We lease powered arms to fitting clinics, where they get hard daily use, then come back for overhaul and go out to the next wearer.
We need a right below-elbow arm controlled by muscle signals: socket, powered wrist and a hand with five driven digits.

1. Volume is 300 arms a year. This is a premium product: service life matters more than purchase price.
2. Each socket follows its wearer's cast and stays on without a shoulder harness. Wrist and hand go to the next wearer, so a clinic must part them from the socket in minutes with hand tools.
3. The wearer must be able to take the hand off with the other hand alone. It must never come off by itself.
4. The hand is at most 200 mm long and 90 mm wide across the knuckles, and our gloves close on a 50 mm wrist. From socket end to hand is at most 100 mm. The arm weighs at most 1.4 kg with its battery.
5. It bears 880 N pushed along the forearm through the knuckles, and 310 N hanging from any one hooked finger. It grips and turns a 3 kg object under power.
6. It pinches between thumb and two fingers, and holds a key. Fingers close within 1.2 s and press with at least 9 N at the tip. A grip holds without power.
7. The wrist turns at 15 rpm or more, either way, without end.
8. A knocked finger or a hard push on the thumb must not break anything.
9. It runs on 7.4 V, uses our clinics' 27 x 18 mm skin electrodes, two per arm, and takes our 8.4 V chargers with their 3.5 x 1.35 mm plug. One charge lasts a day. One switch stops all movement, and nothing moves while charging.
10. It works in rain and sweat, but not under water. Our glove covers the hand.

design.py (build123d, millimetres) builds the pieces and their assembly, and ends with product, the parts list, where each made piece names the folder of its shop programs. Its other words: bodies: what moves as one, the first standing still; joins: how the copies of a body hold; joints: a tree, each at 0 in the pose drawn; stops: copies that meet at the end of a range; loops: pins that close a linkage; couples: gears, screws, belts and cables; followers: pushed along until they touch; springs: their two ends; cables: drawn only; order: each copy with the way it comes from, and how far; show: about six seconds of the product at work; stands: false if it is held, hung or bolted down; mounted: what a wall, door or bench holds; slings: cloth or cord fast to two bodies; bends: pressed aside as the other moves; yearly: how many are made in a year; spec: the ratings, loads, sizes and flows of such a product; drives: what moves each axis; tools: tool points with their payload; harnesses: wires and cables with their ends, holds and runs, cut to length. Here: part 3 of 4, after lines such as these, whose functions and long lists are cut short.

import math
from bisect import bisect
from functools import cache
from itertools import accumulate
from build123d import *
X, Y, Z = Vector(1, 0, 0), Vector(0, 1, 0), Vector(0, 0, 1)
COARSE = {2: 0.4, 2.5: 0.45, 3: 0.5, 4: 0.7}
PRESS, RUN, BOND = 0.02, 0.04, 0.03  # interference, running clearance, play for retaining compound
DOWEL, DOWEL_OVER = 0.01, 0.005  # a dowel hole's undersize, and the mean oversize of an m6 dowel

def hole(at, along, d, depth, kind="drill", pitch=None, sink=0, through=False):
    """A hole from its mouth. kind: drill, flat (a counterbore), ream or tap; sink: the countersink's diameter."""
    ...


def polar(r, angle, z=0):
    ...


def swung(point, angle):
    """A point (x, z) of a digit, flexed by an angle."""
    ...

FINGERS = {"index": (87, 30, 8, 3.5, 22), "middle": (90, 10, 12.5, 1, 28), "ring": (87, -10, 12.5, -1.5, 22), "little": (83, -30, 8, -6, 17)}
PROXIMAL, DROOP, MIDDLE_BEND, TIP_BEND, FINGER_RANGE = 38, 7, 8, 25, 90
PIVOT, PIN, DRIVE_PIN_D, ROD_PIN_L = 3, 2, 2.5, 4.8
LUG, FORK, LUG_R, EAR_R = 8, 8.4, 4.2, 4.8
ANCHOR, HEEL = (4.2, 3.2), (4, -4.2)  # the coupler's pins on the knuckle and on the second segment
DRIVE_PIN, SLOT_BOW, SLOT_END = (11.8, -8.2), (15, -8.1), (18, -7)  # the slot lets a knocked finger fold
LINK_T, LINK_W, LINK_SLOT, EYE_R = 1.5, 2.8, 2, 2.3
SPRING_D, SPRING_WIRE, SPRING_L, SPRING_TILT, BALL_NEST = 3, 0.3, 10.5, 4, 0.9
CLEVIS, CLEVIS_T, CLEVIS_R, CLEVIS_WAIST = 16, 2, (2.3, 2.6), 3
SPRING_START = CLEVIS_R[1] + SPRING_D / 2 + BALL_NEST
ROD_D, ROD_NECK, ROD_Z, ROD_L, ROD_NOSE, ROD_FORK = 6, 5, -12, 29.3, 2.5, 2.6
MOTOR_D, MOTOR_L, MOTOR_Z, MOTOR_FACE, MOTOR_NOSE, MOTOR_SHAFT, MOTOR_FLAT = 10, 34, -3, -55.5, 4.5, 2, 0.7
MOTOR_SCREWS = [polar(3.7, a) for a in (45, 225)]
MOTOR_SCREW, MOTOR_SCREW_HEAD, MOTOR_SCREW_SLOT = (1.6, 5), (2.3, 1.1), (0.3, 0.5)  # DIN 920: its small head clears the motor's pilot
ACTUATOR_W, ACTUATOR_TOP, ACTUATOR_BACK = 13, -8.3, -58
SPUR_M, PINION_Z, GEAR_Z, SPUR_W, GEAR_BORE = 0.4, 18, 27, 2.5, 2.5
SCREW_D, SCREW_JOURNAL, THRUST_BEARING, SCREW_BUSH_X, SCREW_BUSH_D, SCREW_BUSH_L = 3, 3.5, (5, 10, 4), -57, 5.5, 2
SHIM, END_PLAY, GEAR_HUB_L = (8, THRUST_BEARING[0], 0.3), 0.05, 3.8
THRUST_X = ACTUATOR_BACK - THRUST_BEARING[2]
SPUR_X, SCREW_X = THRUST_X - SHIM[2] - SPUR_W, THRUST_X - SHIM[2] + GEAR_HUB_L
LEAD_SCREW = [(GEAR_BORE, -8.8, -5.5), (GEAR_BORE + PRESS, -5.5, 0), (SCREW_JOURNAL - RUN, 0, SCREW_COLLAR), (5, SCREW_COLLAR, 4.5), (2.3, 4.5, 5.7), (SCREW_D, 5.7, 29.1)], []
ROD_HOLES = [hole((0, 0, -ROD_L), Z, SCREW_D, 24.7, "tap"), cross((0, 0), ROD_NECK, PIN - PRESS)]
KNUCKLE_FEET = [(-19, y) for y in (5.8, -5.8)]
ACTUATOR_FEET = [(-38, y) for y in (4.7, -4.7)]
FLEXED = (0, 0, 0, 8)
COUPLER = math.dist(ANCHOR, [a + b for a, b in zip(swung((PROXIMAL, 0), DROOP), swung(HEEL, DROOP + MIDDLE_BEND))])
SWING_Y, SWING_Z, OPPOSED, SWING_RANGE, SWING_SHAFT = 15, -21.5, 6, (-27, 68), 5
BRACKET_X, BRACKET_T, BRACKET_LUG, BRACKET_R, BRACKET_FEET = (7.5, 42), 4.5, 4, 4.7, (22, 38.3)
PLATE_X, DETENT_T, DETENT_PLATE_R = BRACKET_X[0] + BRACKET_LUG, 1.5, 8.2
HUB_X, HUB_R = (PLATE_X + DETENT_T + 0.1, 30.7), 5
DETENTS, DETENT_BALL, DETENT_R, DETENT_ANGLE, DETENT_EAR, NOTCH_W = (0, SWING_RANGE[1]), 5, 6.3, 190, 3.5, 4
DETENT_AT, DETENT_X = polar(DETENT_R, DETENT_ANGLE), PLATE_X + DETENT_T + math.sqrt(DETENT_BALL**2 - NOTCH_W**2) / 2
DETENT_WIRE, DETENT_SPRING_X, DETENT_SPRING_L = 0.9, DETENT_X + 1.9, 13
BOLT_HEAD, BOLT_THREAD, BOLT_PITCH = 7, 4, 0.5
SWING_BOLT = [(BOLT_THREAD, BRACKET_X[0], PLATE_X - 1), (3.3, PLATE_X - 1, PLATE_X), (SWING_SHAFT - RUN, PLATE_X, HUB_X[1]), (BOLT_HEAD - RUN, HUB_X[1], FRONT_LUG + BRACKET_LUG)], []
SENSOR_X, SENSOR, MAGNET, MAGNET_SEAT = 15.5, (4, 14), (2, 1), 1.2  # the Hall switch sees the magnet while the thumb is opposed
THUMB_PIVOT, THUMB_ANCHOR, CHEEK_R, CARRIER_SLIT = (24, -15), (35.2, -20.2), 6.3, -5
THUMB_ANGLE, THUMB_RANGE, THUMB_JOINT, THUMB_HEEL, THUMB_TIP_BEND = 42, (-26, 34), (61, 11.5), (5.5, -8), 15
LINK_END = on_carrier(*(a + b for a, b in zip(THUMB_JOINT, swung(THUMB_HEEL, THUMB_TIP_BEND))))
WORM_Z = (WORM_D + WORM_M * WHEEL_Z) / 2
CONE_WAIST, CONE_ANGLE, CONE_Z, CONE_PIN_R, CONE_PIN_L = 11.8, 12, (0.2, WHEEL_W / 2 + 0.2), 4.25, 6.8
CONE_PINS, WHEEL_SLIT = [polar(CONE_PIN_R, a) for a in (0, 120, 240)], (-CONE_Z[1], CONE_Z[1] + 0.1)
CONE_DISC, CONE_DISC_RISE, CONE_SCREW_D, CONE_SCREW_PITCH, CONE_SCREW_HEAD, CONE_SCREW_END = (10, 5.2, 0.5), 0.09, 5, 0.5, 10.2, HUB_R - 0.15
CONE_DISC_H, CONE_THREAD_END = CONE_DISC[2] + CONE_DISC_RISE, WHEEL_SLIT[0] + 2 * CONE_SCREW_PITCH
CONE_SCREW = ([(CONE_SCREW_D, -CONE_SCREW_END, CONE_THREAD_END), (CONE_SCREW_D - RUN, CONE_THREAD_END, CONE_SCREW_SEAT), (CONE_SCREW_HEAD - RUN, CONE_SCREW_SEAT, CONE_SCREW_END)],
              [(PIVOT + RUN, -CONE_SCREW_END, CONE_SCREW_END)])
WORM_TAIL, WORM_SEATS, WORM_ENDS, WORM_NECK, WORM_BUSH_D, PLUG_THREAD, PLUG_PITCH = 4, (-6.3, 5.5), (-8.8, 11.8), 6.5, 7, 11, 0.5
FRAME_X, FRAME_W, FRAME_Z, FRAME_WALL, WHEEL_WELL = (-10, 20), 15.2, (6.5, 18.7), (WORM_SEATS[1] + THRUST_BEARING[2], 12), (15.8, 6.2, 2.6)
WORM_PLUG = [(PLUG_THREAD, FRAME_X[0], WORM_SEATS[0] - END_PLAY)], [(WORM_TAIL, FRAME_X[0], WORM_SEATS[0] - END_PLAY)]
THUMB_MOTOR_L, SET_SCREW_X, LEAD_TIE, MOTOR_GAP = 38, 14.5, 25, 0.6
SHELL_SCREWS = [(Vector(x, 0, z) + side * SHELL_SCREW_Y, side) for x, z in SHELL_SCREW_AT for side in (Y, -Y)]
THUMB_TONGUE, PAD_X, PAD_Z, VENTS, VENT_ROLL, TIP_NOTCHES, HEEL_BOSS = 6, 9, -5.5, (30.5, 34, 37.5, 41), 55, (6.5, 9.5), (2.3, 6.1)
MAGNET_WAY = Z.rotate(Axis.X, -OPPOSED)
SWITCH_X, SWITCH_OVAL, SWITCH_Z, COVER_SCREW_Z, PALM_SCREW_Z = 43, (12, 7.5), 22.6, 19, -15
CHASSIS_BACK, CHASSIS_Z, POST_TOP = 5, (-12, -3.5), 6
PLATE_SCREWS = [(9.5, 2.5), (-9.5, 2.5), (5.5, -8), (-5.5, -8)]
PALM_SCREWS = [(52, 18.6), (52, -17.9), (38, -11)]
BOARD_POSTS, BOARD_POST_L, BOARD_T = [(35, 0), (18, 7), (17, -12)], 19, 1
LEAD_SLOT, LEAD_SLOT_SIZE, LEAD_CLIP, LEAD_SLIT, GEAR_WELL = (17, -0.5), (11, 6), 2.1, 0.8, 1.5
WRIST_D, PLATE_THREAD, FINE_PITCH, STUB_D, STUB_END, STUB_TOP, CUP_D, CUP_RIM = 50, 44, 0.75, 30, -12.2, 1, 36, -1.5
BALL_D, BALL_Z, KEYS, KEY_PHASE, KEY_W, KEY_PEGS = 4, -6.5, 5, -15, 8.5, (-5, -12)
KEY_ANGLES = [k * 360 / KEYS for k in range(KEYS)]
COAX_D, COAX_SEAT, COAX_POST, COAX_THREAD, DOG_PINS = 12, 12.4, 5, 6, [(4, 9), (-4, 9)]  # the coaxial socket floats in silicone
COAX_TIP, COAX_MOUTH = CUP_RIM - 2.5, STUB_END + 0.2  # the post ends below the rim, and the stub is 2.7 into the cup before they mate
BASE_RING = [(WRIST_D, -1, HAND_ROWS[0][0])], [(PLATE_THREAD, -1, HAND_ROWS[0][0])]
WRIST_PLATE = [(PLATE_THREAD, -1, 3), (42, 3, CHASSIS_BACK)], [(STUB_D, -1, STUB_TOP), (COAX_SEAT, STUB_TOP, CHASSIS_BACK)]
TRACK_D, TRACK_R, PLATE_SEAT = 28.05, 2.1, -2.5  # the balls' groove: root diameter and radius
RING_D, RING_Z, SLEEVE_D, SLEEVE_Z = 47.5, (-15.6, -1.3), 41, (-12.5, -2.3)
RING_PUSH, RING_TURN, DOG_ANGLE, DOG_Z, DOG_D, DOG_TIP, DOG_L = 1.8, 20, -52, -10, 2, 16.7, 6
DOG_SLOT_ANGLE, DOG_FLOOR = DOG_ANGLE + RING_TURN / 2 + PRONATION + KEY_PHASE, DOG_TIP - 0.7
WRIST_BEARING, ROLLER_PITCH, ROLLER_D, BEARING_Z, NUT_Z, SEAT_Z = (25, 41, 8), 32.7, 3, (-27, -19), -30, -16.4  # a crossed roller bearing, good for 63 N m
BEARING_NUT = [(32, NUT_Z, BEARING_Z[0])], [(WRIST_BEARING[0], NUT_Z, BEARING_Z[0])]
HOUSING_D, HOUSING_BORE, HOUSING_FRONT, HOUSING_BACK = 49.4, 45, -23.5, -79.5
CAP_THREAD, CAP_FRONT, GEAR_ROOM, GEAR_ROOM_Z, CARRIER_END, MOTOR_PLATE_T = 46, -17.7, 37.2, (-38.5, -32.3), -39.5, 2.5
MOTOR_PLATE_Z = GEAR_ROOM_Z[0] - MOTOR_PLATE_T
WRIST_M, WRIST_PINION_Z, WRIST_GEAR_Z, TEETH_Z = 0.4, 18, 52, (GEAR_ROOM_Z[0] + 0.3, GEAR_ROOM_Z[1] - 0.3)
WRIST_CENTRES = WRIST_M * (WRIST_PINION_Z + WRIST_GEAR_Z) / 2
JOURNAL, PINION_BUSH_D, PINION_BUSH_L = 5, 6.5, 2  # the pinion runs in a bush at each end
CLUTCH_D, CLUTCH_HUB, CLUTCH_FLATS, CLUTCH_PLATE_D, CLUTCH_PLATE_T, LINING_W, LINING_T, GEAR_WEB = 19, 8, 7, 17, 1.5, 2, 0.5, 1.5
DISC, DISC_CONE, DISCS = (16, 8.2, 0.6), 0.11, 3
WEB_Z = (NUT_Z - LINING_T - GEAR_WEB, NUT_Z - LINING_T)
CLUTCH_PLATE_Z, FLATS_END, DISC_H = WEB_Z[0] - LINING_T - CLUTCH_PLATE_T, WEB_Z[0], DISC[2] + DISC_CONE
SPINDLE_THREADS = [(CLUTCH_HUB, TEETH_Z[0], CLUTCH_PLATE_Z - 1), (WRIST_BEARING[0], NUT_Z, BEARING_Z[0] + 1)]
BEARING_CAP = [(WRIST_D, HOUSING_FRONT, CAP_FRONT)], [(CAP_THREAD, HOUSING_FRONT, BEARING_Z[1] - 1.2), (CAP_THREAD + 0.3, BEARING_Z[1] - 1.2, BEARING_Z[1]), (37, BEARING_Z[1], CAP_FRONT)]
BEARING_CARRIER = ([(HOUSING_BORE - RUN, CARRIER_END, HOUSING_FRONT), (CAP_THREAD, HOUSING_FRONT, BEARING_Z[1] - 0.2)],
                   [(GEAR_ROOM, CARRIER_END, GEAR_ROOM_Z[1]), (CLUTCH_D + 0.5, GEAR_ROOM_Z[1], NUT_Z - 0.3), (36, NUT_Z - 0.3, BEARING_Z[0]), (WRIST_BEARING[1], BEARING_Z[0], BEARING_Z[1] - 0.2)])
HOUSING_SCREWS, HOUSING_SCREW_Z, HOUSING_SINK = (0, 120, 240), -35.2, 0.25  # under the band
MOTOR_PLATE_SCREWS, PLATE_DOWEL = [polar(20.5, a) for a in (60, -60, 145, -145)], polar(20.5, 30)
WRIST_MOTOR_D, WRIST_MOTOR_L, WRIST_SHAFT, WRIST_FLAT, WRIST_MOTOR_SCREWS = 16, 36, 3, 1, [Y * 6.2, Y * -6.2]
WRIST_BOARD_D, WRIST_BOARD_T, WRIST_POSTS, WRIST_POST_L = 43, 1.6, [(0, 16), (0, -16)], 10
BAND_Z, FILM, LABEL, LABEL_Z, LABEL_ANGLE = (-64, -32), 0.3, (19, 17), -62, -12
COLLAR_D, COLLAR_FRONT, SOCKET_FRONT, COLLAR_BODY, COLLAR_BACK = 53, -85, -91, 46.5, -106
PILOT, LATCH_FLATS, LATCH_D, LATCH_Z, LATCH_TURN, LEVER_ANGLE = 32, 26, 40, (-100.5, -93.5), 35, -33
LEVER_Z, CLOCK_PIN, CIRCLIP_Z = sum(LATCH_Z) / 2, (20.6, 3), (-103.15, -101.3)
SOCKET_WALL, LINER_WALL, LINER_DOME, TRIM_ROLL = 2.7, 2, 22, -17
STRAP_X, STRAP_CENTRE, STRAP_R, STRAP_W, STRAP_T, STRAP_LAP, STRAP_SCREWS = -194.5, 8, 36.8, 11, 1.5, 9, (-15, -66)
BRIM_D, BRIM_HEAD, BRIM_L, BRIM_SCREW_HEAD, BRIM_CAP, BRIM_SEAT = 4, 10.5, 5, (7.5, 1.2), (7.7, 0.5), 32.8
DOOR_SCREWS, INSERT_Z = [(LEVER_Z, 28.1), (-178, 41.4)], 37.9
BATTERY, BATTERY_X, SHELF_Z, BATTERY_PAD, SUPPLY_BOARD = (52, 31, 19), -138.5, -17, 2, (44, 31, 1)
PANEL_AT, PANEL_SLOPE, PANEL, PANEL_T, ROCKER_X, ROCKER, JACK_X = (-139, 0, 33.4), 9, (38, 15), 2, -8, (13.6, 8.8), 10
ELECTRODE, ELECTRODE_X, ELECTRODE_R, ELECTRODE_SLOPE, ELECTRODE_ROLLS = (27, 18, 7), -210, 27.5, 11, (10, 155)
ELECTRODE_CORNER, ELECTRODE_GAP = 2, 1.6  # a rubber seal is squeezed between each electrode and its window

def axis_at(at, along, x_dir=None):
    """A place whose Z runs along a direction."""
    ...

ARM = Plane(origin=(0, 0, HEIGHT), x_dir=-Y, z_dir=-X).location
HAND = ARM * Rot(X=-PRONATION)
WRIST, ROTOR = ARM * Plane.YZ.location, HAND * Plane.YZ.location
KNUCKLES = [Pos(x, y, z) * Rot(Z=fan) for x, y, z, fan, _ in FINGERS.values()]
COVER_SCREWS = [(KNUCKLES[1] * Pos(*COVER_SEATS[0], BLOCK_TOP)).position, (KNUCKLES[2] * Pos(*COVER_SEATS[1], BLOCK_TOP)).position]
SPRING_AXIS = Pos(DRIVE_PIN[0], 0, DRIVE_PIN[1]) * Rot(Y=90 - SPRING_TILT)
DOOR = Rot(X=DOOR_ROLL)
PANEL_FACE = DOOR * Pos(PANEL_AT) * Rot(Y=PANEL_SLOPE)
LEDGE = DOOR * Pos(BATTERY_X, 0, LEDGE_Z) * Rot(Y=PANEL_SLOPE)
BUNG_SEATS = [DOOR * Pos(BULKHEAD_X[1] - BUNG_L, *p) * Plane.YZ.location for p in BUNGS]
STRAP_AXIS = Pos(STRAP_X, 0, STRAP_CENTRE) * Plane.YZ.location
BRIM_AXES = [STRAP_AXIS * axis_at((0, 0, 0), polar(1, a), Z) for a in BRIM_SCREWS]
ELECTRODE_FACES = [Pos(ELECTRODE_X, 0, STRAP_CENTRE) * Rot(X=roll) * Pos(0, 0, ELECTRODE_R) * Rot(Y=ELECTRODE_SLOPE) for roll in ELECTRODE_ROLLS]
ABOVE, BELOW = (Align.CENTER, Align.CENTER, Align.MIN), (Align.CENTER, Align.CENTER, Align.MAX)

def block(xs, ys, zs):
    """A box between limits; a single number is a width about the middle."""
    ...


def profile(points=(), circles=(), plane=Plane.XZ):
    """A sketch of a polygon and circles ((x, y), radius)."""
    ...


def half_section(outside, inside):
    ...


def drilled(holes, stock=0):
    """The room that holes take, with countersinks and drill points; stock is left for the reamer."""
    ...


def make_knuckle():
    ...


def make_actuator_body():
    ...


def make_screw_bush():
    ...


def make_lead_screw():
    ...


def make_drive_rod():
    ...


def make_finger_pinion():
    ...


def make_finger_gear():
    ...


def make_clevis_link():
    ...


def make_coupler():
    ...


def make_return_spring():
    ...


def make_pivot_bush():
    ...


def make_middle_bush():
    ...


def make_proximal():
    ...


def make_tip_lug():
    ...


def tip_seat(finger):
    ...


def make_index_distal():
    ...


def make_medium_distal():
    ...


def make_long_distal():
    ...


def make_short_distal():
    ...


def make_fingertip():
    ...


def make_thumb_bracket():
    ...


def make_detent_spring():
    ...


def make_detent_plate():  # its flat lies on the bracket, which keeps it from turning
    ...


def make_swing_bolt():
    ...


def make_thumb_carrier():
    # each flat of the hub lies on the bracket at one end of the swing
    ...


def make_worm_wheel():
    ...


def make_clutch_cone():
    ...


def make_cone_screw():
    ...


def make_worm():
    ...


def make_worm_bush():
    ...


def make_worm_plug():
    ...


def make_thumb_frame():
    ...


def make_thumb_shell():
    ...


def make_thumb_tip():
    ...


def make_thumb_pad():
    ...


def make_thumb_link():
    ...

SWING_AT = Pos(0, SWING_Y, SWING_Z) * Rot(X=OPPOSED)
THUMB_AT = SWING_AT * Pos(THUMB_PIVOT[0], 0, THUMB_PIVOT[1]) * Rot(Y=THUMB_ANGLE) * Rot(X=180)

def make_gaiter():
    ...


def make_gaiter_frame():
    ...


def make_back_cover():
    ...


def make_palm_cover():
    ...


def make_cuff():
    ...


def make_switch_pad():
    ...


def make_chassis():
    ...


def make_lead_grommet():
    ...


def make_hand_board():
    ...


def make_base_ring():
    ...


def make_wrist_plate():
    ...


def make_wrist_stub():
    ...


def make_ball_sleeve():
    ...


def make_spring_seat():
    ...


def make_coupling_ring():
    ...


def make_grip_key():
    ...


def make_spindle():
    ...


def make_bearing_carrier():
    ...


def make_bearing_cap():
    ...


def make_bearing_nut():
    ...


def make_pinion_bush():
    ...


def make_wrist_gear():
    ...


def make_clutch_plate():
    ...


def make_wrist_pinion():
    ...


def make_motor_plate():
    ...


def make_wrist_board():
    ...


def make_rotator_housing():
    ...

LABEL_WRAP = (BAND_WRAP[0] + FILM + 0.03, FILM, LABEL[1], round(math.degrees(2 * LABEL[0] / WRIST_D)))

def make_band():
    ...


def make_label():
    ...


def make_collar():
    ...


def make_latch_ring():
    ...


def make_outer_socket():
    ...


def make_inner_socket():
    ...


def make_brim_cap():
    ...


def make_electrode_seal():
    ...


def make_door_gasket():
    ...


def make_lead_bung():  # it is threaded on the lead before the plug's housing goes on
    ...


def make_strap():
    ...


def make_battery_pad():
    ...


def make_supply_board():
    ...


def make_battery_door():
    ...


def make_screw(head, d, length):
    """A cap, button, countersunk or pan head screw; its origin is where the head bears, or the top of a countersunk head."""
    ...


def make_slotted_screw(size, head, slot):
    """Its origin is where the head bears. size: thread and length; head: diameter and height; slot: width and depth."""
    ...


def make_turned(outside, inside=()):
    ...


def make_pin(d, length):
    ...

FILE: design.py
def make_dowel(d, length):
    return make_pin(d + DOWEL_OVER, length)


def make_tube(outer, bore, length):
    with BuildPart() as tube:
        Cylinder(outer / 2, length, align=ABOVE)
        Hole(bore / 2)
    return tube.part


def make_roller_bearing(bore, outer, width):
    """The inner ring, with the row of crossed rollers as one ridge, and the split outer ring."""
    p, h, c = ROLLER_PITCH / 2, ROLLER_D * 0.707, width / 2
    with BuildPart() as inner:
        revolve(profile([(bore / 2, 0), (p - 0.25, 0), (p - 0.25, c - h), (p, c - h), (p + h, c), (p, c + h), (p - 0.25, c + h), (p - 0.25, width), (bore / 2, width)]), Axis.Z)
        chamfer(inner.edges().filter_by(GeomType.CIRCLE).group_by(SortBy.RADIUS)[0], width * 0.05)
    with BuildPart() as split_ring:
        revolve(profile([(p + 0.25, 0), (outer / 2, 0), (outer / 2, width), (p + 0.25, width), (p + 0.25, c + h), (p + 0.25 + h, c), (p + 0.25, c - h)]), Axis.Z)
        chamfer(split_ring.edges().filter_by(GeomType.CIRCLE).group_by(SortBy.RADIUS)[-1], width * 0.05)
        with BuildSketch(Plane.XZ), Locations((outer / 2, c)):
            Rectangle(0.8, width * 0.04)
        revolve(axis=Axis.Z, mode=Mode.SUBTRACT)
    return inner.part, split_ring.part


def make_thrust_bearing(bore, outer, height):
    """The shaft washer with the caged balls, and the housing washer."""
    return make_turned([(outer - 0.2, 0, height - 1)], [(bore, 0, 1), (bore + 0.2, 1, height - 1)]), make_turned([(outer, height - 1, height)], [(bore + 0.2, height - 1, height)])


def make_disc_spring(outer, bore, thick, rise):
    """As fitted: rise is what is left of its cone."""
    with BuildPart() as disc:
        revolve(profile([(outer / 2, 0), (outer / 2, thick), (bore / 2, thick + rise), (bore / 2, rise)]), Axis.Z)
    return disc.part


def make_set_screw(steps):
    d, _, top = steps[-1]
    with BuildPart() as screw:
        revolve(half_section(steps, []), Axis.Z)
        with BuildSketch(Plane.XY.offset(top)):
            RegularPolygon(d / 4, 6, major_radius=False)
        extrude(amount=-0.4 * d, mode=Mode.SUBTRACT)
    return screw.part


def make_gearmotor(d, length, nose, shaft, screws=(), thread=0):
    """The case of a gearmotor with encoder, its face on z = 0; nose: steps in front of the face."""
    steps = [(d, -length, 0), *nose]
    with BuildPart() as case:
        revolve(half_section(steps, []), Axis.Z)
        add(drilled([hole(Z * steps[-1][2], -Z, shaft + RUN, steps[-1][2] + 3, "flat"), *[hole(p, -Z, thread, 2.25 * thread, "flat") for p in screws]]), mode=Mode.SUBTRACT)
    return case.part


def make_motor_shaft(d, flat, start, length):
    with BuildPart() as shaft:
        revolve(half_section([(d, -2.9, length)], []), Axis.Z)
        add(block((flat, d), d, (start, length)), mode=Mode.SUBTRACT)
    return shaft.part


def make_standoff(length):
    with BuildPart() as post:
        with BuildSketch():
            RegularPolygon(2, 6, major_radius=False)
        extrude(amount=length)
        Cylinder(1, 3, align=BELOW)
        add(drilled([hole((0, 0, length), -Z, 2, 5, "flat")]), mode=Mode.SUBTRACT)
    return post.part


def make_ball(d):
    with BuildPart() as ball:
        Sphere(d / 2)
    return ball.part


def make_circlip():
    with BuildPart() as clip:
        Cylinder(21.2, 1.75, align=ABOVE)
        Hole(17.6)
        add(block((0, 25), 7, 5), mode=Mode.SUBTRACT)
        with Locations((18.2, 5.6), (18.2, -5.6)):
            Hole(0.8)
    return clip.part


def make_battery():
    with BuildPart() as pack:
        Box(*BATTERY, align=ABOVE)
        fillet(pack.edges().filter_by(Axis.X), 2.5)
    return pack.part


def make_electrode():
    length, width, thick = ELECTRODE
    with BuildPart() as electrode:
        add(block(length, width, (-LINER_WALL - 0.5, thick - LINER_WALL - 1)))
        fillet(electrode.edges().filter_by(Axis.Z), ELECTRODE_CORNER)
        add(block(length + 9, 6, (0, 2)))
        with Locations((0, 0, -LINER_WALL - 1)), GridLocations(9, 0, 3, 1):
            Box(5, 12, 0.5, align=ABOVE)
    return electrode.part


def make_rocker():
    with BuildPart() as switch:
        Box(ROCKER[0] - 0.2, ROCKER[1] - 0.2, 10, align=BELOW)
        Box(15, 10.5, 1.5, align=ABOVE)
        extrude(profile([(-5, 1.5), (5, 1.5), (5, 3.4), (0, 2.2), (-5, 2)]), 3.4, both=True)
        extrude(profile([(-7.3, -PANEL_T - 0.1), (7.3, -PANEL_T - 0.1), (6.6, -6), (-6.6, -6)]), 2, both=True)
        with Locations((0, 0, -10)), GridLocations(4.5, 0, 3, 1):
            Box(0.6, 2.8, 3, align=BELOW)
    return switch.part


def make_charge_socket():
    with BuildPart() as jack:
        revolve(half_section([(5, -14, -12), (8, -12, 0), (10.2, 0, 1.5)], []), Axis.Z)
        add(Pos(0, 0, -7.5) * make_tube(3.9, 1.3, 9), mode=Mode.SUBTRACT)
    return jack.part


def make_nut(thread, flats, height):
    with BuildPart() as nut:
        with BuildSketch():
            RegularPolygon(flats / 2, 6, major_radius=False)
            Circle(thread / 2, mode=Mode.SUBTRACT)
        extrude(amount=height)
    return nut.part


# Places

def slope(a, b):
    return math.degrees(math.atan2(a[1] - b[1], b[0] - a[0]))


def linkage(base, flexed):
    """A finger's first and second segment, coupler, rod and clevis link at a bend of its knuckle."""
    corner = lambda a, b, opposite: math.degrees(math.acos((a * a + b * b - opposite**2) / (2 * a * b)))
    joint, drive, crank = swung((PROXIMAL, 0), DROOP + flexed), swung(DRIVE_PIN, DROOP + flexed), math.hypot(*HEEL)
    reach = math.dist(ANCHOR, joint)
    rod = (drive[0] - math.sqrt(CLEVIS**2 - (drive[1] - ROD_Z) ** 2), ROD_Z)
    links = [((0, 0), DROOP + flexed), (joint, slope(ANCHOR, joint) + 180 - corner(reach, crank, COUPLER) - slope((0, 0), HEEL)),
             (ANCHOR, slope(ANCHOR, joint) + corner(reach, COUPLER, crank)), (rod, 0), (rod, slope(rod, drive))]
    return [base * Pos(x, 0, z) * Rot(Y=angle) for (x, z), angle in links]


ALONG = Rot(Y=90)  # a round piece's Z along a digit's X
FLIP = Rot(X=180)
BASES = [HAND * place for place in KNUCKLES]
FIRSTS, SECONDS, COUPLERS, RODS, CLEVISES = zip(*map(linkage, BASES, FLEXED))
TIPS = [d * tip_seat(finger) for d, finger in zip(SECONDS, FINGERS)]
SPRINGS = [p * SPRING_AXIS * Pos(0, 0, SPRING_START) for p in FIRSTS]
MOTORS = [f * Pos(MOTOR_FACE, 0, MOTOR_Z) * ALONG * FLIP for f in BASES]
BRACKET, SWING, THUMB = HAND * Pos(0, SWING_Y, SWING_Z), HAND * SWING_AT, HAND * THUMB_AT
THUMB_END = THUMB * Pos(THUMB_JOINT[0], 0, THUMB_JOINT[1]) * Rot(Y=THUMB_TIP_BEND)
TIE = SWING * Pos(THUMB_ANCHOR[0], 0, THUMB_ANCHOR[1]) * Rot(Y=slope(THUMB_ANCHOR, LINK_END))
WHEEL_AT = THUMB * axis_at((0, 0, 0), -Y, -Z)
WORM_AT = THUMB * Pos(0, 0, WORM_Z) * ALONG * Rot(Z=180)
SENSOR_AT = BRACKET * Pos(SENSOR_X, 0, HUB_R + 0.2)
DETENT = SWING * Pos(0, DETENT_AT.X, DETENT_AT.Y) * ALONG
HAND_BOARD_AT = HAND * Pos(0, 0, CHASSIS_Z[1] + BOARD_POST_L)
PINION_AXIS = WRIST * Pos(-WRIST_CENTRES, 0, 0)
WRIST_MOTOR = PINION_AXIS * Pos(0, 0, MOTOR_PLATE_Z)
WRIST_BOARD_AT = WRIST * Pos(0, 0, MOTOR_PLATE_Z - WRIST_POST_L) * FLIP
RING, LATCH = WRIST * Rot(Z=KEY_PHASE), WRIST * Rot(Z=LEVER_ANGLE)
BAY = ARM * DOOR
PACK = BAY * Pos(BATTERY_X, 0, SHELF_Z + BATTERY_PAD)
LEVER_L, LEVER_R, LEVER_TURNS = 20, 29.4, 5.5  # the lever is a screw: its tip locks in the rotator's neck until it is backed out
BRIM_GRIP = STRAP_R + STRAP_T - BRIM_SEAT


def across(frame, point, length):
    """The place of a pin or flat link that lies centred across a digit."""
    return frame * Pos(point[0], length / 2, point[1]) * Rot(X=90)


def under_chassis(base, feet):
    return [base * Pos(*p, CHASSIS_Z[0] - (HAND.inverse() * base).position.Z) * FLIP for p in feet]


if __name__ == "__main__":
    knuckle, actuator, lead_screw, rod, pinion, gear = make_knuckle(), make_actuator_body(), make_lead_screw(), make_drive_rod(), make_finger_pinion(), make_finger_gear()
    clevis, coupler, bush, proximal, fingertip, key = make_clevis_link(), make_coupler(), make_pivot_bush(), make_proximal(), make_fingertip(), make_grip_key()
    finger_motor = make_gearmotor(MOTOR_D, MOTOR_L, [(MOTOR_NOSE - PRESS, 0, 3.5)], MOTOR_SHAFT, MOTOR_SCREWS, MOTOR_SCREW[0])
    motor_screw = make_slotted_screw(MOTOR_SCREW, MOTOR_SCREW_HEAD, MOTOR_SCREW_SLOT)
    finger_shaft, screw_bush, screw_nut = make_motor_shaft(MOTOR_SHAFT, MOTOR_FLAT, 3.8, MOTOR_FACE - SPUR_X), make_screw_bush(), make_nut(GEAR_BORE, 5, 2)
    spring, spring_ball, ball, electrode, middle_bush, tip_lug = make_return_spring(), make_ball(SPRING_D), make_ball(BALL_D), make_electrode(), make_middle_bush(), make_tip_lug()
    thrust_washers, worm_washers, wrist_rings, pinion_bush = make_thrust_bearing(*THRUST_BEARING), make_thrust_bearing(*THRUST_BEARING), make_roller_bearing(*WRIST_BEARING), make_pinion_bush()
    brim_screw = make_turned([(BRIM_SCREW_HEAD[0], -BRIM_SCREW_HEAD[1], 0), (3, 0, BRIM_L)]) - block(9, 0.8, (-BRIM_SCREW_HEAD[1], -0.6))
    brim_post = make_turned([(BRIM_D, BRIM_GRIP - BRIM_L, BRIM_GRIP), (BRIM_HEAD, BRIM_GRIP, BRIM_GRIP + 1.2)]) - Solid.make_cylinder(1.5, BRIM_GRIP)
    shim, disc_spring, brim_cap, electrode_seal, bung = make_tube(*SHIM), make_disc_spring(*DISC, DISC_CONE), make_brim_cap(), make_electrode_seal(), make_lead_bung()
    clutch_cone, cone_disc = make_clutch_cone(), make_disc_spring(*CONE_DISC, CONE_DISC_RISE)
    pin, dowel_pin, screw, standoff, battery_pad = cache(make_pin), cache(make_dowel), cache(make_screw), cache(make_standoff), make_battery_pad()
    assembly = Compound(children=[
        ARM * make_outer_socket(),  # Outer socket-1
        ARM * make_inner_socket(),  # Inner socket-1
        ARM * STRAP_AXIS * Pos(0, 0, -STRAP_W / 2) * Rot(Z=STRAP_SCREWS[1] - STRAP_LAP) * make_strap(),  # Strap-1
        *[ARM * axis * Pos(0, 0, BRIM_SEAT) * brim_screw for axis in BRIM_AXES],  # Brim screw
        *[ARM * axis * Pos(0, 0, BRIM_SEAT) * brim_post for axis in BRIM_AXES],  # Brim nut
        *[ARM * axis * Pos(0, 0, BRIM_SEAT - BRIM_SCREW_HEAD[1] - BRIM_CAP[1]) * brim_cap for axis in BRIM_AXES],  # Brim cap
        *[ARM * face * Pos(0, 0, -LINER_WALL) * electrode_seal for face in ELECTRODE_FACES],  # Electrode seal
        *[ARM * seat * bung for seat in BUNG_SEATS],  # Lead bung
        *[ARM * face * electrode for face in ELECTRODE_FACES],  # Electrode
        *[PACK * Pos(0, 0, z) * battery_pad for z in (-BATTERY_PAD, BATTERY[2])],  # Battery pad
        PACK * make_battery(),  # Battery-1
        PACK * Pos(0, 0, BATTERY[2] + BATTERY_PAD) * make_supply_board(),  # Supply board-1
        ARM * LEDGE * make_door_gasket(),  # Door gasket-1
        ARM * make_battery_door(),  # Battery door-1
        ARM * PANEL_FACE * Pos(ROCKER_X, 0, 0) * make_rocker(),  # Power switch-1
        ARM * PANEL_FACE * Pos(JACK_X, 0, 0) * make_charge_socket(),  # Charge socket-1
        ARM * PANEL_FACE * Pos(JACK_X, 0, -PANEL_T) * FLIP * make_nut(8, 10, 1.8),  # Charge socket nut-1
        *[ARM * DOOR * Pos(x, 0, z) * screw("button", 3, 8) for x, z in DOOR_SCREWS],  # Door screw
        ARM * DOOR * Pos(DOOR_SCREWS[1][0], 0, INSERT_Z) * make_turned([(4, -4, 0)], [(3, -4, 0)]),  # Door insert-1
        WRIST * make_collar(),  # Collar-1
        WRIST * Pos(*CLOCK_PIN, COLLAR_FRONT - 5) * dowel_pin(PIVOT, 12),  # Clock pin-1
        LATCH * make_latch_ring(),  # Latch ring-1
        LATCH * Pos(LEVER_R, 0, LEVER_Z) * ALONG * screw("button", 4, LEVER_L),  # Latch lever screw-1
        WRIST * Pos(0, 0, CIRCLIP_Z[1] - 0.1) * make_tube(39.5, 33.5, 0.9),  # Latch wave washer-1
        WRIST * Pos(0, 0, CIRCLIP_Z[0]) * make_circlip(),  # Circlip-1
        WRIST * make_rotator_housing(),  # Rotator housing-1
        WRIST * Pos(0, 0, BAND_Z[0]) * Rot(Z=181) * make_band(),  # Band-1
        WRIST * Pos(0, 0, LABEL_Z) * Rot(Z=LABEL_ANGLE - LABEL_WRAP[3] / 2) * make_label(),  # Label-1
        *[WRIST * Rot(Z=a) * Pos(HOUSING_D / 2 - HOUSING_SINK, 0, HOUSING_SCREW_Z) * ALONG * screw("sunk", 2.5, 5) for a in HOUSING_SCREWS],  # Housing screw
        WRIST * make_bearing_carrier(),  # Bearing carrier-1
        WRIST * make_bearing_cap(),  # Bearing cap-1
        WRIST * Pos(0, 0, BEARING_Z[0]) * wrist_rings[0],  # Wrist bearing inner ring-1
        WRIST * Pos(0, 0, BEARING_Z[0]) * wrist_rings[1],  # Wrist bearing outer ring-1
        WRIST * make_motor_plate(),  # Motor plate-1
        WRIST * Pos(PLATE_DOWEL + Z * MOTOR_PLATE_Z) * dowel_pin(PIN, 6),  # Plate dowel-1
        *[PINION_AXIS * Pos(0, 0, z) * pinion_bush for z in (GEAR_ROOM_Z[0] - PINION_BUSH_L, GEAR_ROOM_Z[1])],  # Pinion bush
        *[WRIST * Pos(p + Z * MOTOR_PLATE_Z) * FLIP * screw("cap", 2, 6) for p in MOTOR_PLATE_SCREWS],  # Motor plate screw

        WRIST_MOTOR * make_gearmotor(WRIST_MOTOR_D, WRIST_MOTOR_L, [(PINION_BUSH_D - PRESS, 0, 0.5)], WRIST_SHAFT, WRIST_MOTOR_SCREWS, 2),  # Wrist motor-1
        WRIST_MOTOR * make_motor_shaft(WRIST_SHAFT, WRIST_FLAT, 0.6, 9),  # Wrist motor shaft-1
        *[WRIST_MOTOR * Pos(p + Z * MOTOR_PLATE_T) * screw("sunk", 2, 6) for p in WRIST_MOTOR_SCREWS],  # Wrist motor screw
        PINION_AXIS * make_wrist_pinion(),  # Wrist pinion-1
        WRIST * make_turned([(8, MOTOR_PLATE_Z - 1, MOTOR_PLATE_Z), (COAX_THREAD, MOTOR_PLATE_Z, GEAR_ROOM_Z[0]), (COAX_POST, GEAR_ROOM_Z[0], COAX_TIP)]),  # Coaxial plug-1
        *[WRIST_BOARD_AT * Pos(*p, -WRIST_POST_L) * standoff(WRIST_POST_L) for p in WRIST_POSTS],  # Wrist standoff
        WRIST_BOARD_AT * make_wrist_board(),  # Wrist board-1
        ROTOR * make_spindle(),  # Spindle-1
        ROTOR * make_spring_seat(),  # Spring seat-1
        ROTOR * make_bearing_nut(),  # Bearing nut-1
        WRIST * Rot(Z=180 / WRIST_GEAR_Z) * make_wrist_gear(),  # Wrist gear-1
        ROTOR * Pos(0, 0, WEB_Z[1]) * make_tube(CLUTCH_D, CLUTCH_D - 2 * LINING_W, LINING_T),  # Clutch lining-1
        ROTOR * Pos(0, 0, WEB_Z[0] - LINING_T) * make_tube(CLUTCH_PLATE_D, CLUTCH_PLATE_D - 2 * LINING_W, LINING_T),  # Plate lining-1
        ROTOR * Pos(0, 0, CLUTCH_PLATE_Z) * Rot(Z=DOG_SLOT_ANGLE) * make_clutch_plate(),  # Clutch plate-1
        *[ROTOR * Pos(0, 0, CLUTCH_PLATE_Z - (k + k % 2) * DISC_H) * Rot(X=180 * (k + 1)) * disc_spring for k in range(DISCS)],  # Disc spring
        ROTOR * Pos(0, 0, CLUTCH_PLATE_Z - DISCS * DISC_H) * FLIP * make_nut(CLUTCH_HUB, 10, 2),  # Clutch nut-1
        *[ROTOR * Pos(*p, STUB_END - 6) * dowel_pin(PIVOT, 10) for p in DOG_PINS],  # Dog pin
        ROTOR * Pos(0, 0, SEAT_Z) * make_tube(SLEEVE_D - 0.8, CUP_D + 0.6, SLEEVE_Z[0] - SEAT_Z),  # Ring spring-1
        *[RING * Pos(polar((CUP_D + 0.1 - BALL_D) / 2, a, BALL_Z)) * ball for a in KEY_ANGLES],  # Latch ball
        RING * make_coupling_ring(),  # Coupling ring-1
        RING * make_ball_sleeve(),  # Ball sleeve-1
        RING * Rot(Z=DOG_ANGLE) * Pos(DOG_TIP, 0, DOG_Z) * ALONG * make_set_screw([(DOG_D, 0, 1.5), (3, 1.5, DOG_L)]),  # Ring stop screw-1
        *[RING * Rot(Z=a) * key for a in KEY_ANGLES],  # Grip key
        ROTOR * make_wrist_plate(),  # Wrist plate-1
        ROTOR * make_wrist_stub(),  # Wrist stub-1
        ROTOR * make_base_ring(),  # Base ring-1
        ROTOR * make_turned([(COAX_D, COAX_MOUTH, CHASSIS_BACK)], [(COAX_POST + RUN, COAX_MOUTH, COAX_TIP + 1), (1, COAX_TIP + 1, CHASSIS_BACK)]),  # Coaxial socket-1
        *[ROTOR * Pos(*p, PLATE_SEAT) * FLIP * screw("cap", 3, 12) for p in PLATE_SCREWS],  # Wrist plate screw
        HAND * make_chassis(),  # Chassis-1
        HAND * Pos(*LEAD_SLOT, CHASSIS_Z[1]) * make_lead_grommet(),  # Lead grommet-1
        HAND * make_cuff(),  # Cuff-1
        HAND * make_back_cover(),  # Back cover-1
        HAND * make_palm_cover(),  # Palm cover-1
        HAND * Pos(SWITCH_X, 0, SWITCH_Z) * make_switch_pad(),  # Switch pad-1
        *[HAND * Pos(p.X, p.Y, COVER_SCREW_Z) * screw("cap", 2, 10) for p in COVER_SCREWS],  # Back cover screw
        *[HAND * Pos(*p, PALM_SCREW_Z) * FLIP * screw("button", 2.5, 8) for p in PALM_SCREWS],  # Palm cover screw
        *[HAND_BOARD_AT * Pos(*p, -BOARD_POST_L) * standoff(BOARD_POST_L) for p in BOARD_POSTS],  # Hand standoff
        HAND_BOARD_AT * make_hand_board(),  # Hand board-1
        *[place * Pos(*p, t) * screw("pan", 2, 4) for place, t, posts in ((HAND_BOARD_AT, BOARD_T, BOARD_POSTS), (WRIST_BOARD_AT, WRIST_BOARD_T, WRIST_POSTS)) for p in posts],  # Board screw
        *[f * knuckle for f in BASES],  # Knuckle
        *[place * screw("sunk", 2.5, 8) for f in BASES[::3] for place in under_chassis(f, KNUCKLE_FEET)],  # Short knuckle screw
        *[place * screw("sunk", 2.5, 12) for f in BASES[1:3] for place in under_chassis(f, KNUCKLE_FEET)],  # Long knuckle screw
        *[f * actuator for f in BASES],  # Actuator body
        *[place * screw("sunk", 2, 8) for f in BASES[::3] for place in under_chassis(f, ACTUATOR_FEET)],  # Short actuator screw
        *[place * screw("sunk", 2, 12) for f in BASES[1:3] for place in under_chassis(f, ACTUATOR_FEET)],  # Long actuator screw
        *[m * finger_motor for m in MOTORS],  # Finger motor
        *[m * finger_shaft for m in MOTORS],  # Finger motor shaft
        *[m * Pos(p + Z * (MOTOR_FACE - ACTUATOR_BACK)) * motor_screw for m in MOTORS for p in MOTOR_SCREWS],  # Finger motor screw
        *[f * Pos(SPUR_X, 0, MOTOR_Z) * ALONG * pinion for f in BASES],  # Finger pinion
        *[f * Pos(SPUR_X, 0, ROD_Z) * ALONG * gear for f in BASES],  # Finger gear
        *[f * Pos(SPUR_X, 0, ROD_Z) * ALONG * FLIP * screw_nut for f in BASES],  # Screw nut
        *[f * Pos(SCREW_BUSH_X, 0, ROD_Z) * ALONG * screw_bush for f in BASES],  # Screw bush
        *[f * Pos(SPUR_X + SPUR_W, 0, ROD_Z) * ALONG * shim for f in BASES],  # End play shim
        *[f * Pos(THRUST_X, 0, ROD_Z) * ALONG * thrust_washers[0] for f in BASES],  # Thrust bearing shaft washer
        *[f * Pos(THRUST_X, 0, ROD_Z) * ALONG * thrust_washers[1] for f in BASES],  # Thrust bearing housing washer
        *[f * Pos(SCREW_X, 0, ROD_Z) * ALONG * lead_screw for f in BASES],  # Lead screw
        *[r * ALONG * rod for r in RODS],  # Drive rod
        *[across(r, (0, 0), ROD_PIN_L) * pin(PIN, ROD_PIN_L) for r in RODS],  # Rod pin
        *[across(c, (0, 0), CLEVIS_T) * clevis for c in CLEVISES],  # Clevis link
        *[across(p, DRIVE_PIN, 16) * dowel_pin(DRIVE_PIN_D, 16) for p in FIRSTS],  # Drive pin
        *[p * proximal for p in FIRSTS],  # Proximal
        *[p * axis_at(side * (LUG / 2 + 0.1), side) * bush for p in FIRSTS for side in (Y, -Y)],  # Pivot bush
        *[across(f, (0, 0), 16) * dowel_pin(PIVOT, 16) for f in BASES],  # Knuckle pin
        *[across(c, (0, 0), LINK_T) * coupler for c in COUPLERS],  # Coupler
        *[across(f, ANCHOR, LUG) * dowel_pin(PIN, LUG) for f in BASES],  # Anchor pin
        *[across(d, HEEL, LUG) * dowel_pin(PIN, LUG) for d in SECONDS],  # Heel pin
        *[place * Pos(0, 0, -BALL_NEST) * spring_ball for place in SPRINGS],  # Return ball
        *[place * spring for place in SPRINGS],  # Return spring
        *[p * axis_at(X * PROXIMAL + side * (LUG / 2 + 0.1), side) * middle_bush for p in FIRSTS for side in (Y, -Y)],  # Middle bush
        *[across(d, (0, 0), 14) * dowel_pin(PIVOT, 14) for d in SECONDS],  # Middle pin
        *[d * tip_lug for d in SECONDS],  # Tip lug
        SECONDS[0] * make_index_distal(),  # Index distal-1
        SECONDS[2] * make_medium_distal(),  # Medium distal-1
        SECONDS[1] * make_long_distal(),  # Long distal-1
        SECONDS[3] * make_short_distal(),  # Short distal-1
        *[t * fingertip for t in TIPS],  # Fingertip
        BRACKET * make_thumb_bracket(),  # Thumb bracket-1
        *[BRACKET * Pos(x, 0, HUB_R) * FLIP * screw("sunk", 2.5, 10) for x in BRACKET_FEET],  # Bracket screw
        BRACKET * ALONG * make_swing_bolt(),  # Swing bolt-1
        BRACKET * Plane.YZ.offset(PLATE_X).location * make_detent_plate(),  # Detent plate-1
        DETENT * Pos(0, 0, DETENT_SPRING_X) * make_detent_spring(),  # Detent spring-1
        DETENT * Pos(0, 0, DETENT_X) * make_ball(DETENT_BALL),  # Detent ball-1
        SENSOR_AT * pin(*SENSOR),  # Thumb sensor-1
        SWING * axis_at(X * SENSOR_X + MAGNET_WAY * (HUB_R - MAGNET_SEAT), MAGNET_WAY) * pin(*MAGNET),  # Thumb magnet-1
        SWING * make_thumb_carrier(),  # Thumb carrier-1
        WHEEL_AT * make_worm_wheel(),  # Worm wheel-1
        *[place * clutch_cone for place in (WHEEL_AT * FLIP, WHEEL_AT)],  # Clutch cone
        *[WHEEL_AT * Pos(p - Z * HUB_R) * pin(PIN, CONE_PIN_L) for p in CONE_PINS],  # Cone pin
        *[WHEEL_AT * Pos(0, 0, CONE_Z[1] + CONE_DISC_H) * Rot(X=turn) * cone_disc for turn in (180, 0)],  # Thumb disc spring
        WHEEL_AT * make_cone_screw(),  # Cone screw-1
        across(SWING, THUMB_ANCHOR, 2 * HUB_R) * dowel_pin(PIN, 2 * HUB_R),  # Carrier pin-1
        THUMB * make_thumb_frame(),  # Thumb frame-1
        across(THUMB, (0, 0), 16) * dowel_pin(PIVOT, 16),  # Knuckle pin-5
        WORM_AT * make_worm(),  # Worm-1
        WORM_AT * Pos(0, 0, WORM_SEATS[1]) * worm_washers[0],  # Worm bearing shaft washer-1
        WORM_AT * Pos(0, 0, WORM_SEATS[1]) * worm_washers[1],  # Worm bearing housing washer-1
        WORM_AT * make_worm_bush(),  # Worm bush-1
        WORM_AT * make_worm_plug(),  # Worm plug-1
        WORM_AT * Pos(0, 0, FRAME_WALL[1]) * FLIP * make_gearmotor(MOTOR_D, THUMB_MOTOR_L, [], MOTOR_SHAFT),  # Thumb motor-1
        WORM_AT * Pos(0, 0, FRAME_WALL[1]) * FLIP * make_motor_shaft(MOTOR_SHAFT, MOTOR_FLAT, 0.2, 10),  # Thumb motor shaft-1
        THUMB * axis_at((SET_SCREW_X, -MOTOR_D / 2 - 2.5, WORM_Z), -Y) * make_set_screw([(2.5, -2.5, 0)]),  # Thumb motor set screw-1
        THUMB * make_thumb_shell(),  # Thumb shell-1
        *[THUMB * axis_at(at, side) * screw("sunk", 2, 6) for at, side in SHELL_SCREWS],  # Shell screw
        *[THUMB_END * axis_at(side * (THUMB_TONGUE / 2 + 0.1), side) * bush for side in (Y, -Y)],  # Pivot bush
        across(THUMB_END, (0, 0), 14) * pin(PIVOT, 14),  # Thumb tip pin-1
        THUMB_END * make_thumb_tip(),  # Thumb tip-1
        THUMB_END * make_thumb_pad(),  # Thumb pad-1
        across(TIE, (0, 0), LINK_T) * make_thumb_link(),  # Thumb link-1
        across(THUMB_END, THUMB_HEEL, 12) * pin(PIN, 12),  # Thumb link pin-1
        HAND * make_gaiter_frame(),  # Gaiter frame-1
        HAND * make_gaiter(),  # Gaiter-1
    ])


# The product

def spot(frame, *point):
    return [round(v, 4) for v in (frame * Pos(*point or (0, 0, 0))).position]


def way(frame, direction):
    return [round(v, 6) for v in (frame * Pos(Vector(direction))).position - frame.position]


def copies(name, count, first=1):
    return [f"{name}-{k}" for k in range(first, first + count)]


def made(name, material, finish, **more):
    return {name: {"folder": name.lower().replace(" ", "_"), "material": material, "finish": finish, **more}}


def bought(name, what, finish="stainless steel", **more):
    return {name: {"bought": what, "finish": finish, **more}}


def thread(male, d, pitch, start, end, at=(0, 0)):
    return {"male": male, "d": d, "pitch": pitch, "from": [*at, start], "to": [*at, end]}


def hinge(name, on, frame, at, axis, span=None, **more):
    return {"name": name, "type": "hinge", "on": on, "moves": name, "at": spot(frame, at), "axis": way(frame, axis), **({"range": list(span)} if span else {}), **more}


def put(names, frame=None, direction=None, travel=25, **more):
    return {"put": [names] if isinstance(names, str) else names, **({"from": way(frame, direction), "travel": travel} if frame else {}), **more}


NYLON, RUBBER, ANODISED, ALLOY = "#2b3035 plastic", "#18191b rubber", "#24272b anodised", "aluminium 7075-T6"
FINGER_MOTOR = "coreless gear motor 10 mm with encoder, planetary gearbox 4:1, 7.4 V 2.3 W, 3750 rpm, stall 0.021 N m at 1.2 A"
THUMB_MOTOR = "coreless gear motor 10 mm with encoder, planetary gearbox 36:1, 7.4 V 2.3 W, 417 rpm, stall 0.167 N m at 1.2 A"
ROTATOR_MOTOR = "coreless gear motor 16 mm with encoder and no-back brake, planetary gearbox 256:1, 7.4 V 5 W, 52 rpm, 0.55 N m at 0.72 A, 0.8 N m at most"
CHARGE_SOCKET = "DC charging socket for a 3.5 x 1.35 plug, M8 panel thread, sealed IP67, 12 V 1 A"

pieces = {name: entry for piece in [
    made("Outer socket", "PA12", "#3a3c3e paint"), made("Inner socket", "PA12", "#24272a paint"), made("Battery door", "PA12", "#3a3c3e paint"), made("Strap", "leather", "#303030"),
    made("Collar", "aluminium 6061-T6", "aluminium"), made("Latch ring", "stainless steel 303", "stainless steel"), made("Rotator housing", "aluminium 6061-T6", ANODISED),
    made("Band", "PET", "white plastic", flexible=True), made("Label", "PET", "#8fa3b8 plastic", flexible=True),
    made("Bearing carrier", ALLOY, ANODISED, threads=[thread(True, CAP_THREAD, FINE_PITCH, *BEARING_CARRIER[0][1][1:])]),
    made("Bearing cap", ALLOY, ANODISED, threads=[thread(False, CAP_THREAD, FINE_PITCH, *BEARING_CAP[1][0][1:])]),
    made("Bearing nut", "stainless steel 303", "stainless steel", threads=[thread(False, WRIST_BEARING[0], FINE_PITCH, *BEARING_NUT[1][0][1:])]),
    made("Spindle", ALLOY, "aluminium", threads=[thread(True, d, FINE_PITCH, *span) for d, *span in SPINDLE_THREADS]), made("Spring seat", ALLOY, ANODISED),
    made("Clutch plate", "stainless spring steel 301", "stainless steel"), made("Detent plate", "tool steel O1", "blackened steel"), made("Gaiter frame", "PA12", NYLON),
    made("Motor plate", ALLOY, "aluminium"), made("Wrist pinion", "alloy steel 42CrMo4", "blackened steel"), made("Wrist gear", "alloy steel 42CrMo4", "blackened steel"),
    *[made(name + " board", "FR4", "green") for name in ("Supply", "Wrist", "Hand")], *[made(name + " bush", "phosphor bronze", "bronze") for name in ("Pinion", "Screw", "Worm")],
    made("Coupling ring", "aluminium 6061-T6", ANODISED), made("Ball sleeve", "tool steel O1", "blackened steel"), made("Wrist stub", "tool steel O1", "blackened steel"),
    made("Grip key", "PA12", "white plastic"), made("Battery pad", "foam", "dark grey foam"), made("Lead grommet", "PA12", NYLON),
    made("Door gasket", "foam", "dark grey foam"), *[made(name, "rubber EPDM", RUBBER) for name in ("Brim cap", "Electrode seal", "Lead bung")],
    made("Wrist plate", ALLOY, "aluminium", threads=[thread(True, PLATE_THREAD, FINE_PITCH, *WRIST_PLATE[0][0][1:])]),
    made("Base ring", "aluminium 6061-T6", "aluminium", threads=[thread(False, PLATE_THREAD, FINE_PITCH, *BASE_RING[1][0][1:])]),
    made("Chassis", ALLOY, ANODISED), made("Cuff", "PA12", NYLON), made("Back cover", "PA12", NYLON), made("Palm cover", "PA12", NYLON), made("Switch pad", "rubber EPDM", RUBBER),
    made("Knuckle", ALLOY, ANODISED), made("Actuator body", ALLOY, "aluminium"), made("Finger pinion", "stainless steel 303", "stainless steel"), made("Finger gear", "brass C360", "brass"),
    made("Lead screw", "alloy steel 42CrMo4", "blackened steel", threads=[thread(True, d, COARSE[d], *span) for d, *span in (LEAD_SCREW[0][0], LEAD_SCREW[0][-1])]),
    made("Drive rod", "beryllium copper C17200", "nickel", threads=[thread(False, SCREW_D, COARSE[SCREW_D], -ROD_L, ROD_HOLES[0]["depth"] - ROD_L)]),
    made("Clevis link", "brass C260", "brass"), made("Coupler", "stainless spring steel 301", "stainless steel"), made("Pivot bush", "phosphor bronze", "nickel"),
    made("Middle bush", "phosphor bronze", "dark bronze"), made("Tip lug", ALLOY, ANODISED),
    made("Swing bolt", "stainless steel 303", "stainless steel", threads=[thread(True, BOLT_THREAD, BOLT_PITCH, *SWING_BOLT[0][0][1:])]),
    made("Thumb bracket", ALLOY, ANODISED, threads=[{"male": False, "d": BOLT_THREAD, "pitch": BOLT_PITCH, "from": [BRACKET_X[0], 0, 0], "to": [BRACKET_X[0] + BRACKET_LUG, 0, 0]}]),
    made("Return spring", "spring steel", "nickel"), made("Detent spring", "spring steel", "nickel"), made("Proximal", "PA6-GF30", NYLON),
    *[made(name + " distal", "PA12", NYLON) for name in ("Index", "Long", "Medium", "Short")],
    made("Fingertip", "rubber NBR", RUBBER), made("Thumb frame", ALLOY, ANODISED),
    made("Thumb carrier", ALLOY, ANODISED, threads=[{"male": False, "d": CONE_SCREW_D, "pitch": CONE_SCREW_PITCH,
                                                     "from": [THUMB_PIVOT[0], WHEEL_SLIT[0], THUMB_PIVOT[1]], "to": [THUMB_PIVOT[0], -HUB_R, THUMB_PIVOT[1]]}]),
    made("Worm plug", "phosphor bronze", "bronze", threads=[thread(True, PLUG_THREAD, PLUG_PITCH, *WORM_PLUG[0][0][1:])]),
    made("Clutch cone", "alloy steel 42CrMo4", "blackened steel"),
    made("Cone screw", "phosphor bronze", "bronze", threads=[thread(True, CONE_SCREW_D, CONE_SCREW_PITCH, *CONE_SCREW[0][0][1:])]),
    made("Worm", "case-hardening steel 16MnCr5", "blackened steel"), made("Worm wheel", "phosphor bronze", "bronze"), made("Thumb shell", "PA12", NYLON), made("Thumb tip", "PA12", NYLON),
    made("Thumb pad", "rubber NBR", RUBBER), made("Thumb link", "stainless spring steel 301", "blackened steel"), made("Gaiter", "rubber CR", RUBBER),
    bought("Finger motor", FINGER_MOTOR, grams=16, threads=[thread(False, 1.6, 0.35, 0, -3.6, (p.X, p.Y)) for p in MOTOR_SCREWS]), bought("Finger motor shaft", FINGER_MOTOR, grams=0.26),
    bought("Thumb motor", THUMB_MOTOR, grams=18), bought("Thumb motor shaft", THUMB_MOTOR, grams=0.3),
    bought("Wrist motor", ROTATOR_MOTOR, grams=38, threads=[thread(False, 2, 0.4, 0, -4.5, (p.X, p.Y)) for p in WRIST_MOTOR_SCREWS]), bought("Wrist motor shaft", ROTATOR_MOTOR, grams=0.6),
    *[bought(f"{name} bearing {washer} washer", "thrust ball bearing F5-10M 5 x 10 x 4", grams=grams) for name in ("Thrust", "Worm") for washer, grams in (("shaft", 0.85), ("housing", 0.45))],
    bought("End play shim", "shim ring 5 x 8 x 0.3, steel, from a graded set", "steel", material="steel"),
    *[bought(name, f"needle roller {PIN} x {length}, flat ends", "ground steel", material="hardened steel, 60 HRC") for name, length in (("Rod pin", ROD_PIN_L), ("Cone pin", CONE_PIN_L))],
    *[bought(f"Wrist bearing {ring} ring", "crossed roller bearing 25 x 41 x 8, split outer ring, seals on both sides, 3.83 kN", "ground steel", material="bearing steel", grams=grams) for ring, grams in (("inner", 21), ("outer", 29))],
    bought("Coaxial plug", "coaxial wrist plug (slip ring post), 4 gold bands, 5 A", "gold", grams=4, threads=[thread(True, COAX_THREAD, 0.5, MOTOR_PLATE_Z, GEAR_ROOM_Z[0])]),
    bought("Coaxial socket", "coaxial wrist socket (slip ring brushes), 4 ways, 5 A", "black plastic", grams=3),
    bought("Battery", "lithium-polymer pack 2S 7.4 V 1.3 Ah, 6 A, with protection board, balancer, thermistor cut-out and a lead with a JST PH 4 plug", "blue plastic", grams=62),
    bought("Electrode", "myoelectric skin electrode 27 x 18 with amplifier, 7.4 V 1 mA", "grey plastic", grams=4.5),
    bought("Power switch", "snap-in rocker switch SPDT 15 x 10.5, sealed IP65, 30 V 6 A", "black plastic", grams=2),
    bought("Charge socket", CHARGE_SOCKET, "black plastic", grams=1, threads=[thread(True, 8, 0.75, -12, 0)]), bought("Charge socket nut", CHARGE_SOCKET, "nickel", grams=0.6, threads=[thread(False, 8, 0.75, 0, 1.8)]),
    bought("Thumb sensor", "Hall switch in a barrel 4 x 14, with lead, on at 25 mT and off at 15 mT, 3.3 V 5 uA", "black plastic", grams=0.3), bought("Thumb magnet", "MAGNET 2x1", "nickel"),
    *[bought(name, f"male-female hexagon standoff M2 x {length} + 3, 4 across flats, brass", "brass", material="brass", threads=[thread(True, 2, 0.4, 0, -3), thread(False, 2, 0.4, length, length - 5)])
      for name, length in (("Hand standoff", BOARD_POST_L), ("Wrist standoff", WRIST_POST_L))],
    bought("Brim screw", "binding screw M3 x 5, flat head 7.5", "nickel", threads=[thread(True, 3, 0.5, 0, BRIM_L)]),
    bought("Brim nut", "sleeve nut M3 x 5, head 10.5", "chrome", threads=[thread(False, 3, 0.5, BRIM_GRIP - BRIM_L, BRIM_GRIP)]),
    bought("Circlip", "bore circlip DIN 472 40 x 1.75"), bought("Latch wave washer", "wave spring washer 33.5 x 39.5 x 0.3, 60 N", grams=1),
    bought("Disc spring", "disc spring DIN 2093 B16, fitted at three quarters of its travel, 410 N", "phosphated, dark grey", material="spring steel 51CrV4", grams=0.7),
    bought("Thumb disc spring", "disc spring DIN 2093 A, 10 x 5.2 x 0.5, 0.75 high when free, fitted at 0.16 of travel, 280 N", "phosphated, dark grey", material="spring steel 51CrV4", grams=0.22),
    *[bought(name, f"friction washer {d - 2 * LINING_W} x {d} x {LINING_T}, resin-bonded lining", "brown", grams=0.1) for name, d in (("Clutch lining", CLUTCH_D), ("Plate lining", CLUTCH_PLATE_D))],
    bought("Door insert", "INSERT M3x4", "brass"),
    bought("Clutch nut", "thin panel nut M8x0.75, hexagon 10, 2 thick, brass", "brass", material="brass", threads=[thread(False, CLUTCH_HUB, FINE_PITCH, 0, 2)]),
    bought("Ring spring", "multi-turn wave spring 36.6 x 40.2, free length 9, 20 N at 3.9", grams=1.5),
    bought("Ring stop screw", "dog-point set screw ISO 4028 M3 x 6", "blackened steel", threads=[thread(True, 3, COARSE[3], 1.5, DOG_L)]),
    bought("Latch ball", "BALL 4"), bought("Return ball", "BALL 3"), bought("Detent ball", "BALL 5"),
    *[bought(name, "ISO2338 " + size) for name, size in {"Clock pin": "3x12", "Dog pin": "3x10", "Plate dowel": "2x6"}.items()],
    *[bought(name, f"hardened dowel pin {d} m6 x {length}, steel, ISO 8734", "ground steel", material="hardened steel, 60 HRC") for name, (d, length) in {
        "Drive pin": (DRIVE_PIN_D, 16), "Knuckle pin": (3, 16), "Anchor pin": (2, 8), "Heel pin": (2, 8), "Middle pin": (3, 14), "Carrier pin": (2, 10)}.items()],
    # The pins that sit in nylon are grooved there, and plain where a bush or link runs on them.
    *[bought(name, f"grooved pin {size}, steel, ISO {form}", "steel", material="steel") for name, size, form in (("Thumb tip pin", "3 x 14", 8742), ("Thumb link pin", "2 x 12", 8745))],
    *[bought(name, size) for name, size in {
        "Door screw": "ISO7380 M3x8", "Latch lever screw": "ISO7380 M4x20", "Housing screw": "ISO10642 M2.5x5", "Motor plate screw": "ISO4762 M2x6", "Screw nut": "ISO4032 M2.5",
        "Thumb motor set screw": "ISO4026 M2.5x2.5", "Shell screw": "ISO10642 M2x6",
        "Wrist motor screw": "ISO10642 M2x6", "Wrist plate screw": "ISO4762 M3x12", "Palm cover screw": "ISO7380 M2.5x8", "Board screw": "ISO7045 M2x4",
        "Short knuckle screw": "ISO10642 M2.5x8", "Long knuckle screw": "ISO10642 M2.5x12", "Short actuator screw": "ISO10642 M2x8", "Long actuator screw": "ISO10642 M2x12", "Bracket screw": "ISO10642 M2.5x10"}.items()],
    bought("Finger motor screw", "slotted screw with small head DIN 920 M1.6 x 5", threads=[thread(True, MOTOR_SCREW[0], 0.35, 0, -MOTOR_SCREW[1])]),
    bought("Back cover screw", "ISO4762 M2x10", "blackened steel"),
] for name, entry in piece.items()}

CHASSIS_SCREWS = [name for kind in ("Short knuckle", "Long knuckle", "Short actuator", "Long actuator") for name in copies(kind + " screw", 4)]

bodies = {
    "forearm": ["Outer socket-1"],
    "latch": ["Latch ring-1"],
    "latch screw": ["Latch lever screw-1"],
    "wrist rotor": ["Wrist motor shaft-1", "Wrist pinion-1"],
    "hand": ["Spindle-1", "Spring seat-1", "Ring spring-1", "Wrist bearing inner ring-1", "Bearing nut-1", "Clutch lining-1", "Wrist gear-1", "Plate lining-1", "Clutch plate-1", *copies("Disc spring", DISCS),
             "Clutch nut-1", "Wrist stub-1", "Wrist plate-1", "Base ring-1",
             "Coaxial socket-1", "Chassis-1", "Lead grommet-1", "Cuff-1", "Back cover-1", "Palm cover-1", "Switch pad-1", "Hand board-1", "Thumb bracket-1", "Swing bolt-1", "Detent plate-1", "Thumb sensor-1", "Gaiter frame-1", "Gaiter-1",
             *CHASSIS_SCREWS, *copies("Latch ball", KEYS), *copies("Wrist plate screw", 4), *copies("Finger motor screw", 8),
             *[c for name in ("Dog pin", "Back cover screw", "Bracket screw") for c in copies(name, 2)],
             *[c for name in ("Palm cover screw", "Hand standoff", "Board screw") for c in copies(name, 3)]],
    "coupling ring": ["Coupling ring-1", "Ball sleeve-1", "Ring stop screw-1", *copies("Grip key", KEYS)],
    "thumb swing": ["Thumb carrier-1", "Worm wheel-1", "Detent spring-1", "Thumb magnet-1", "Carrier pin-1",
                    *copies("Clutch cone", 2), *copies("Cone pin", 3), *copies("Thumb disc spring", 2), "Cone screw-1"],
    "detent": ["Detent ball-1"],
    "thumb": ["Thumb frame-1", "Knuckle pin-5", "Thumb motor-1", "Thumb motor set screw-1", "Worm bearing housing washer-1", "Worm bush-1", "Worm plug-1", "Thumb shell-1", *copies("Shell screw", 4), *copies("Pivot bush", 2, 9)],
    "worm": ["Worm-1", "Thumb motor shaft-1", "Worm bearing shaft washer-1"],
    "thumb tip": ["Thumb tip-1", "Thumb pad-1", "Thumb tip pin-1", "Thumb link pin-1"],
    "thumb link": ["Thumb link-1"],
}
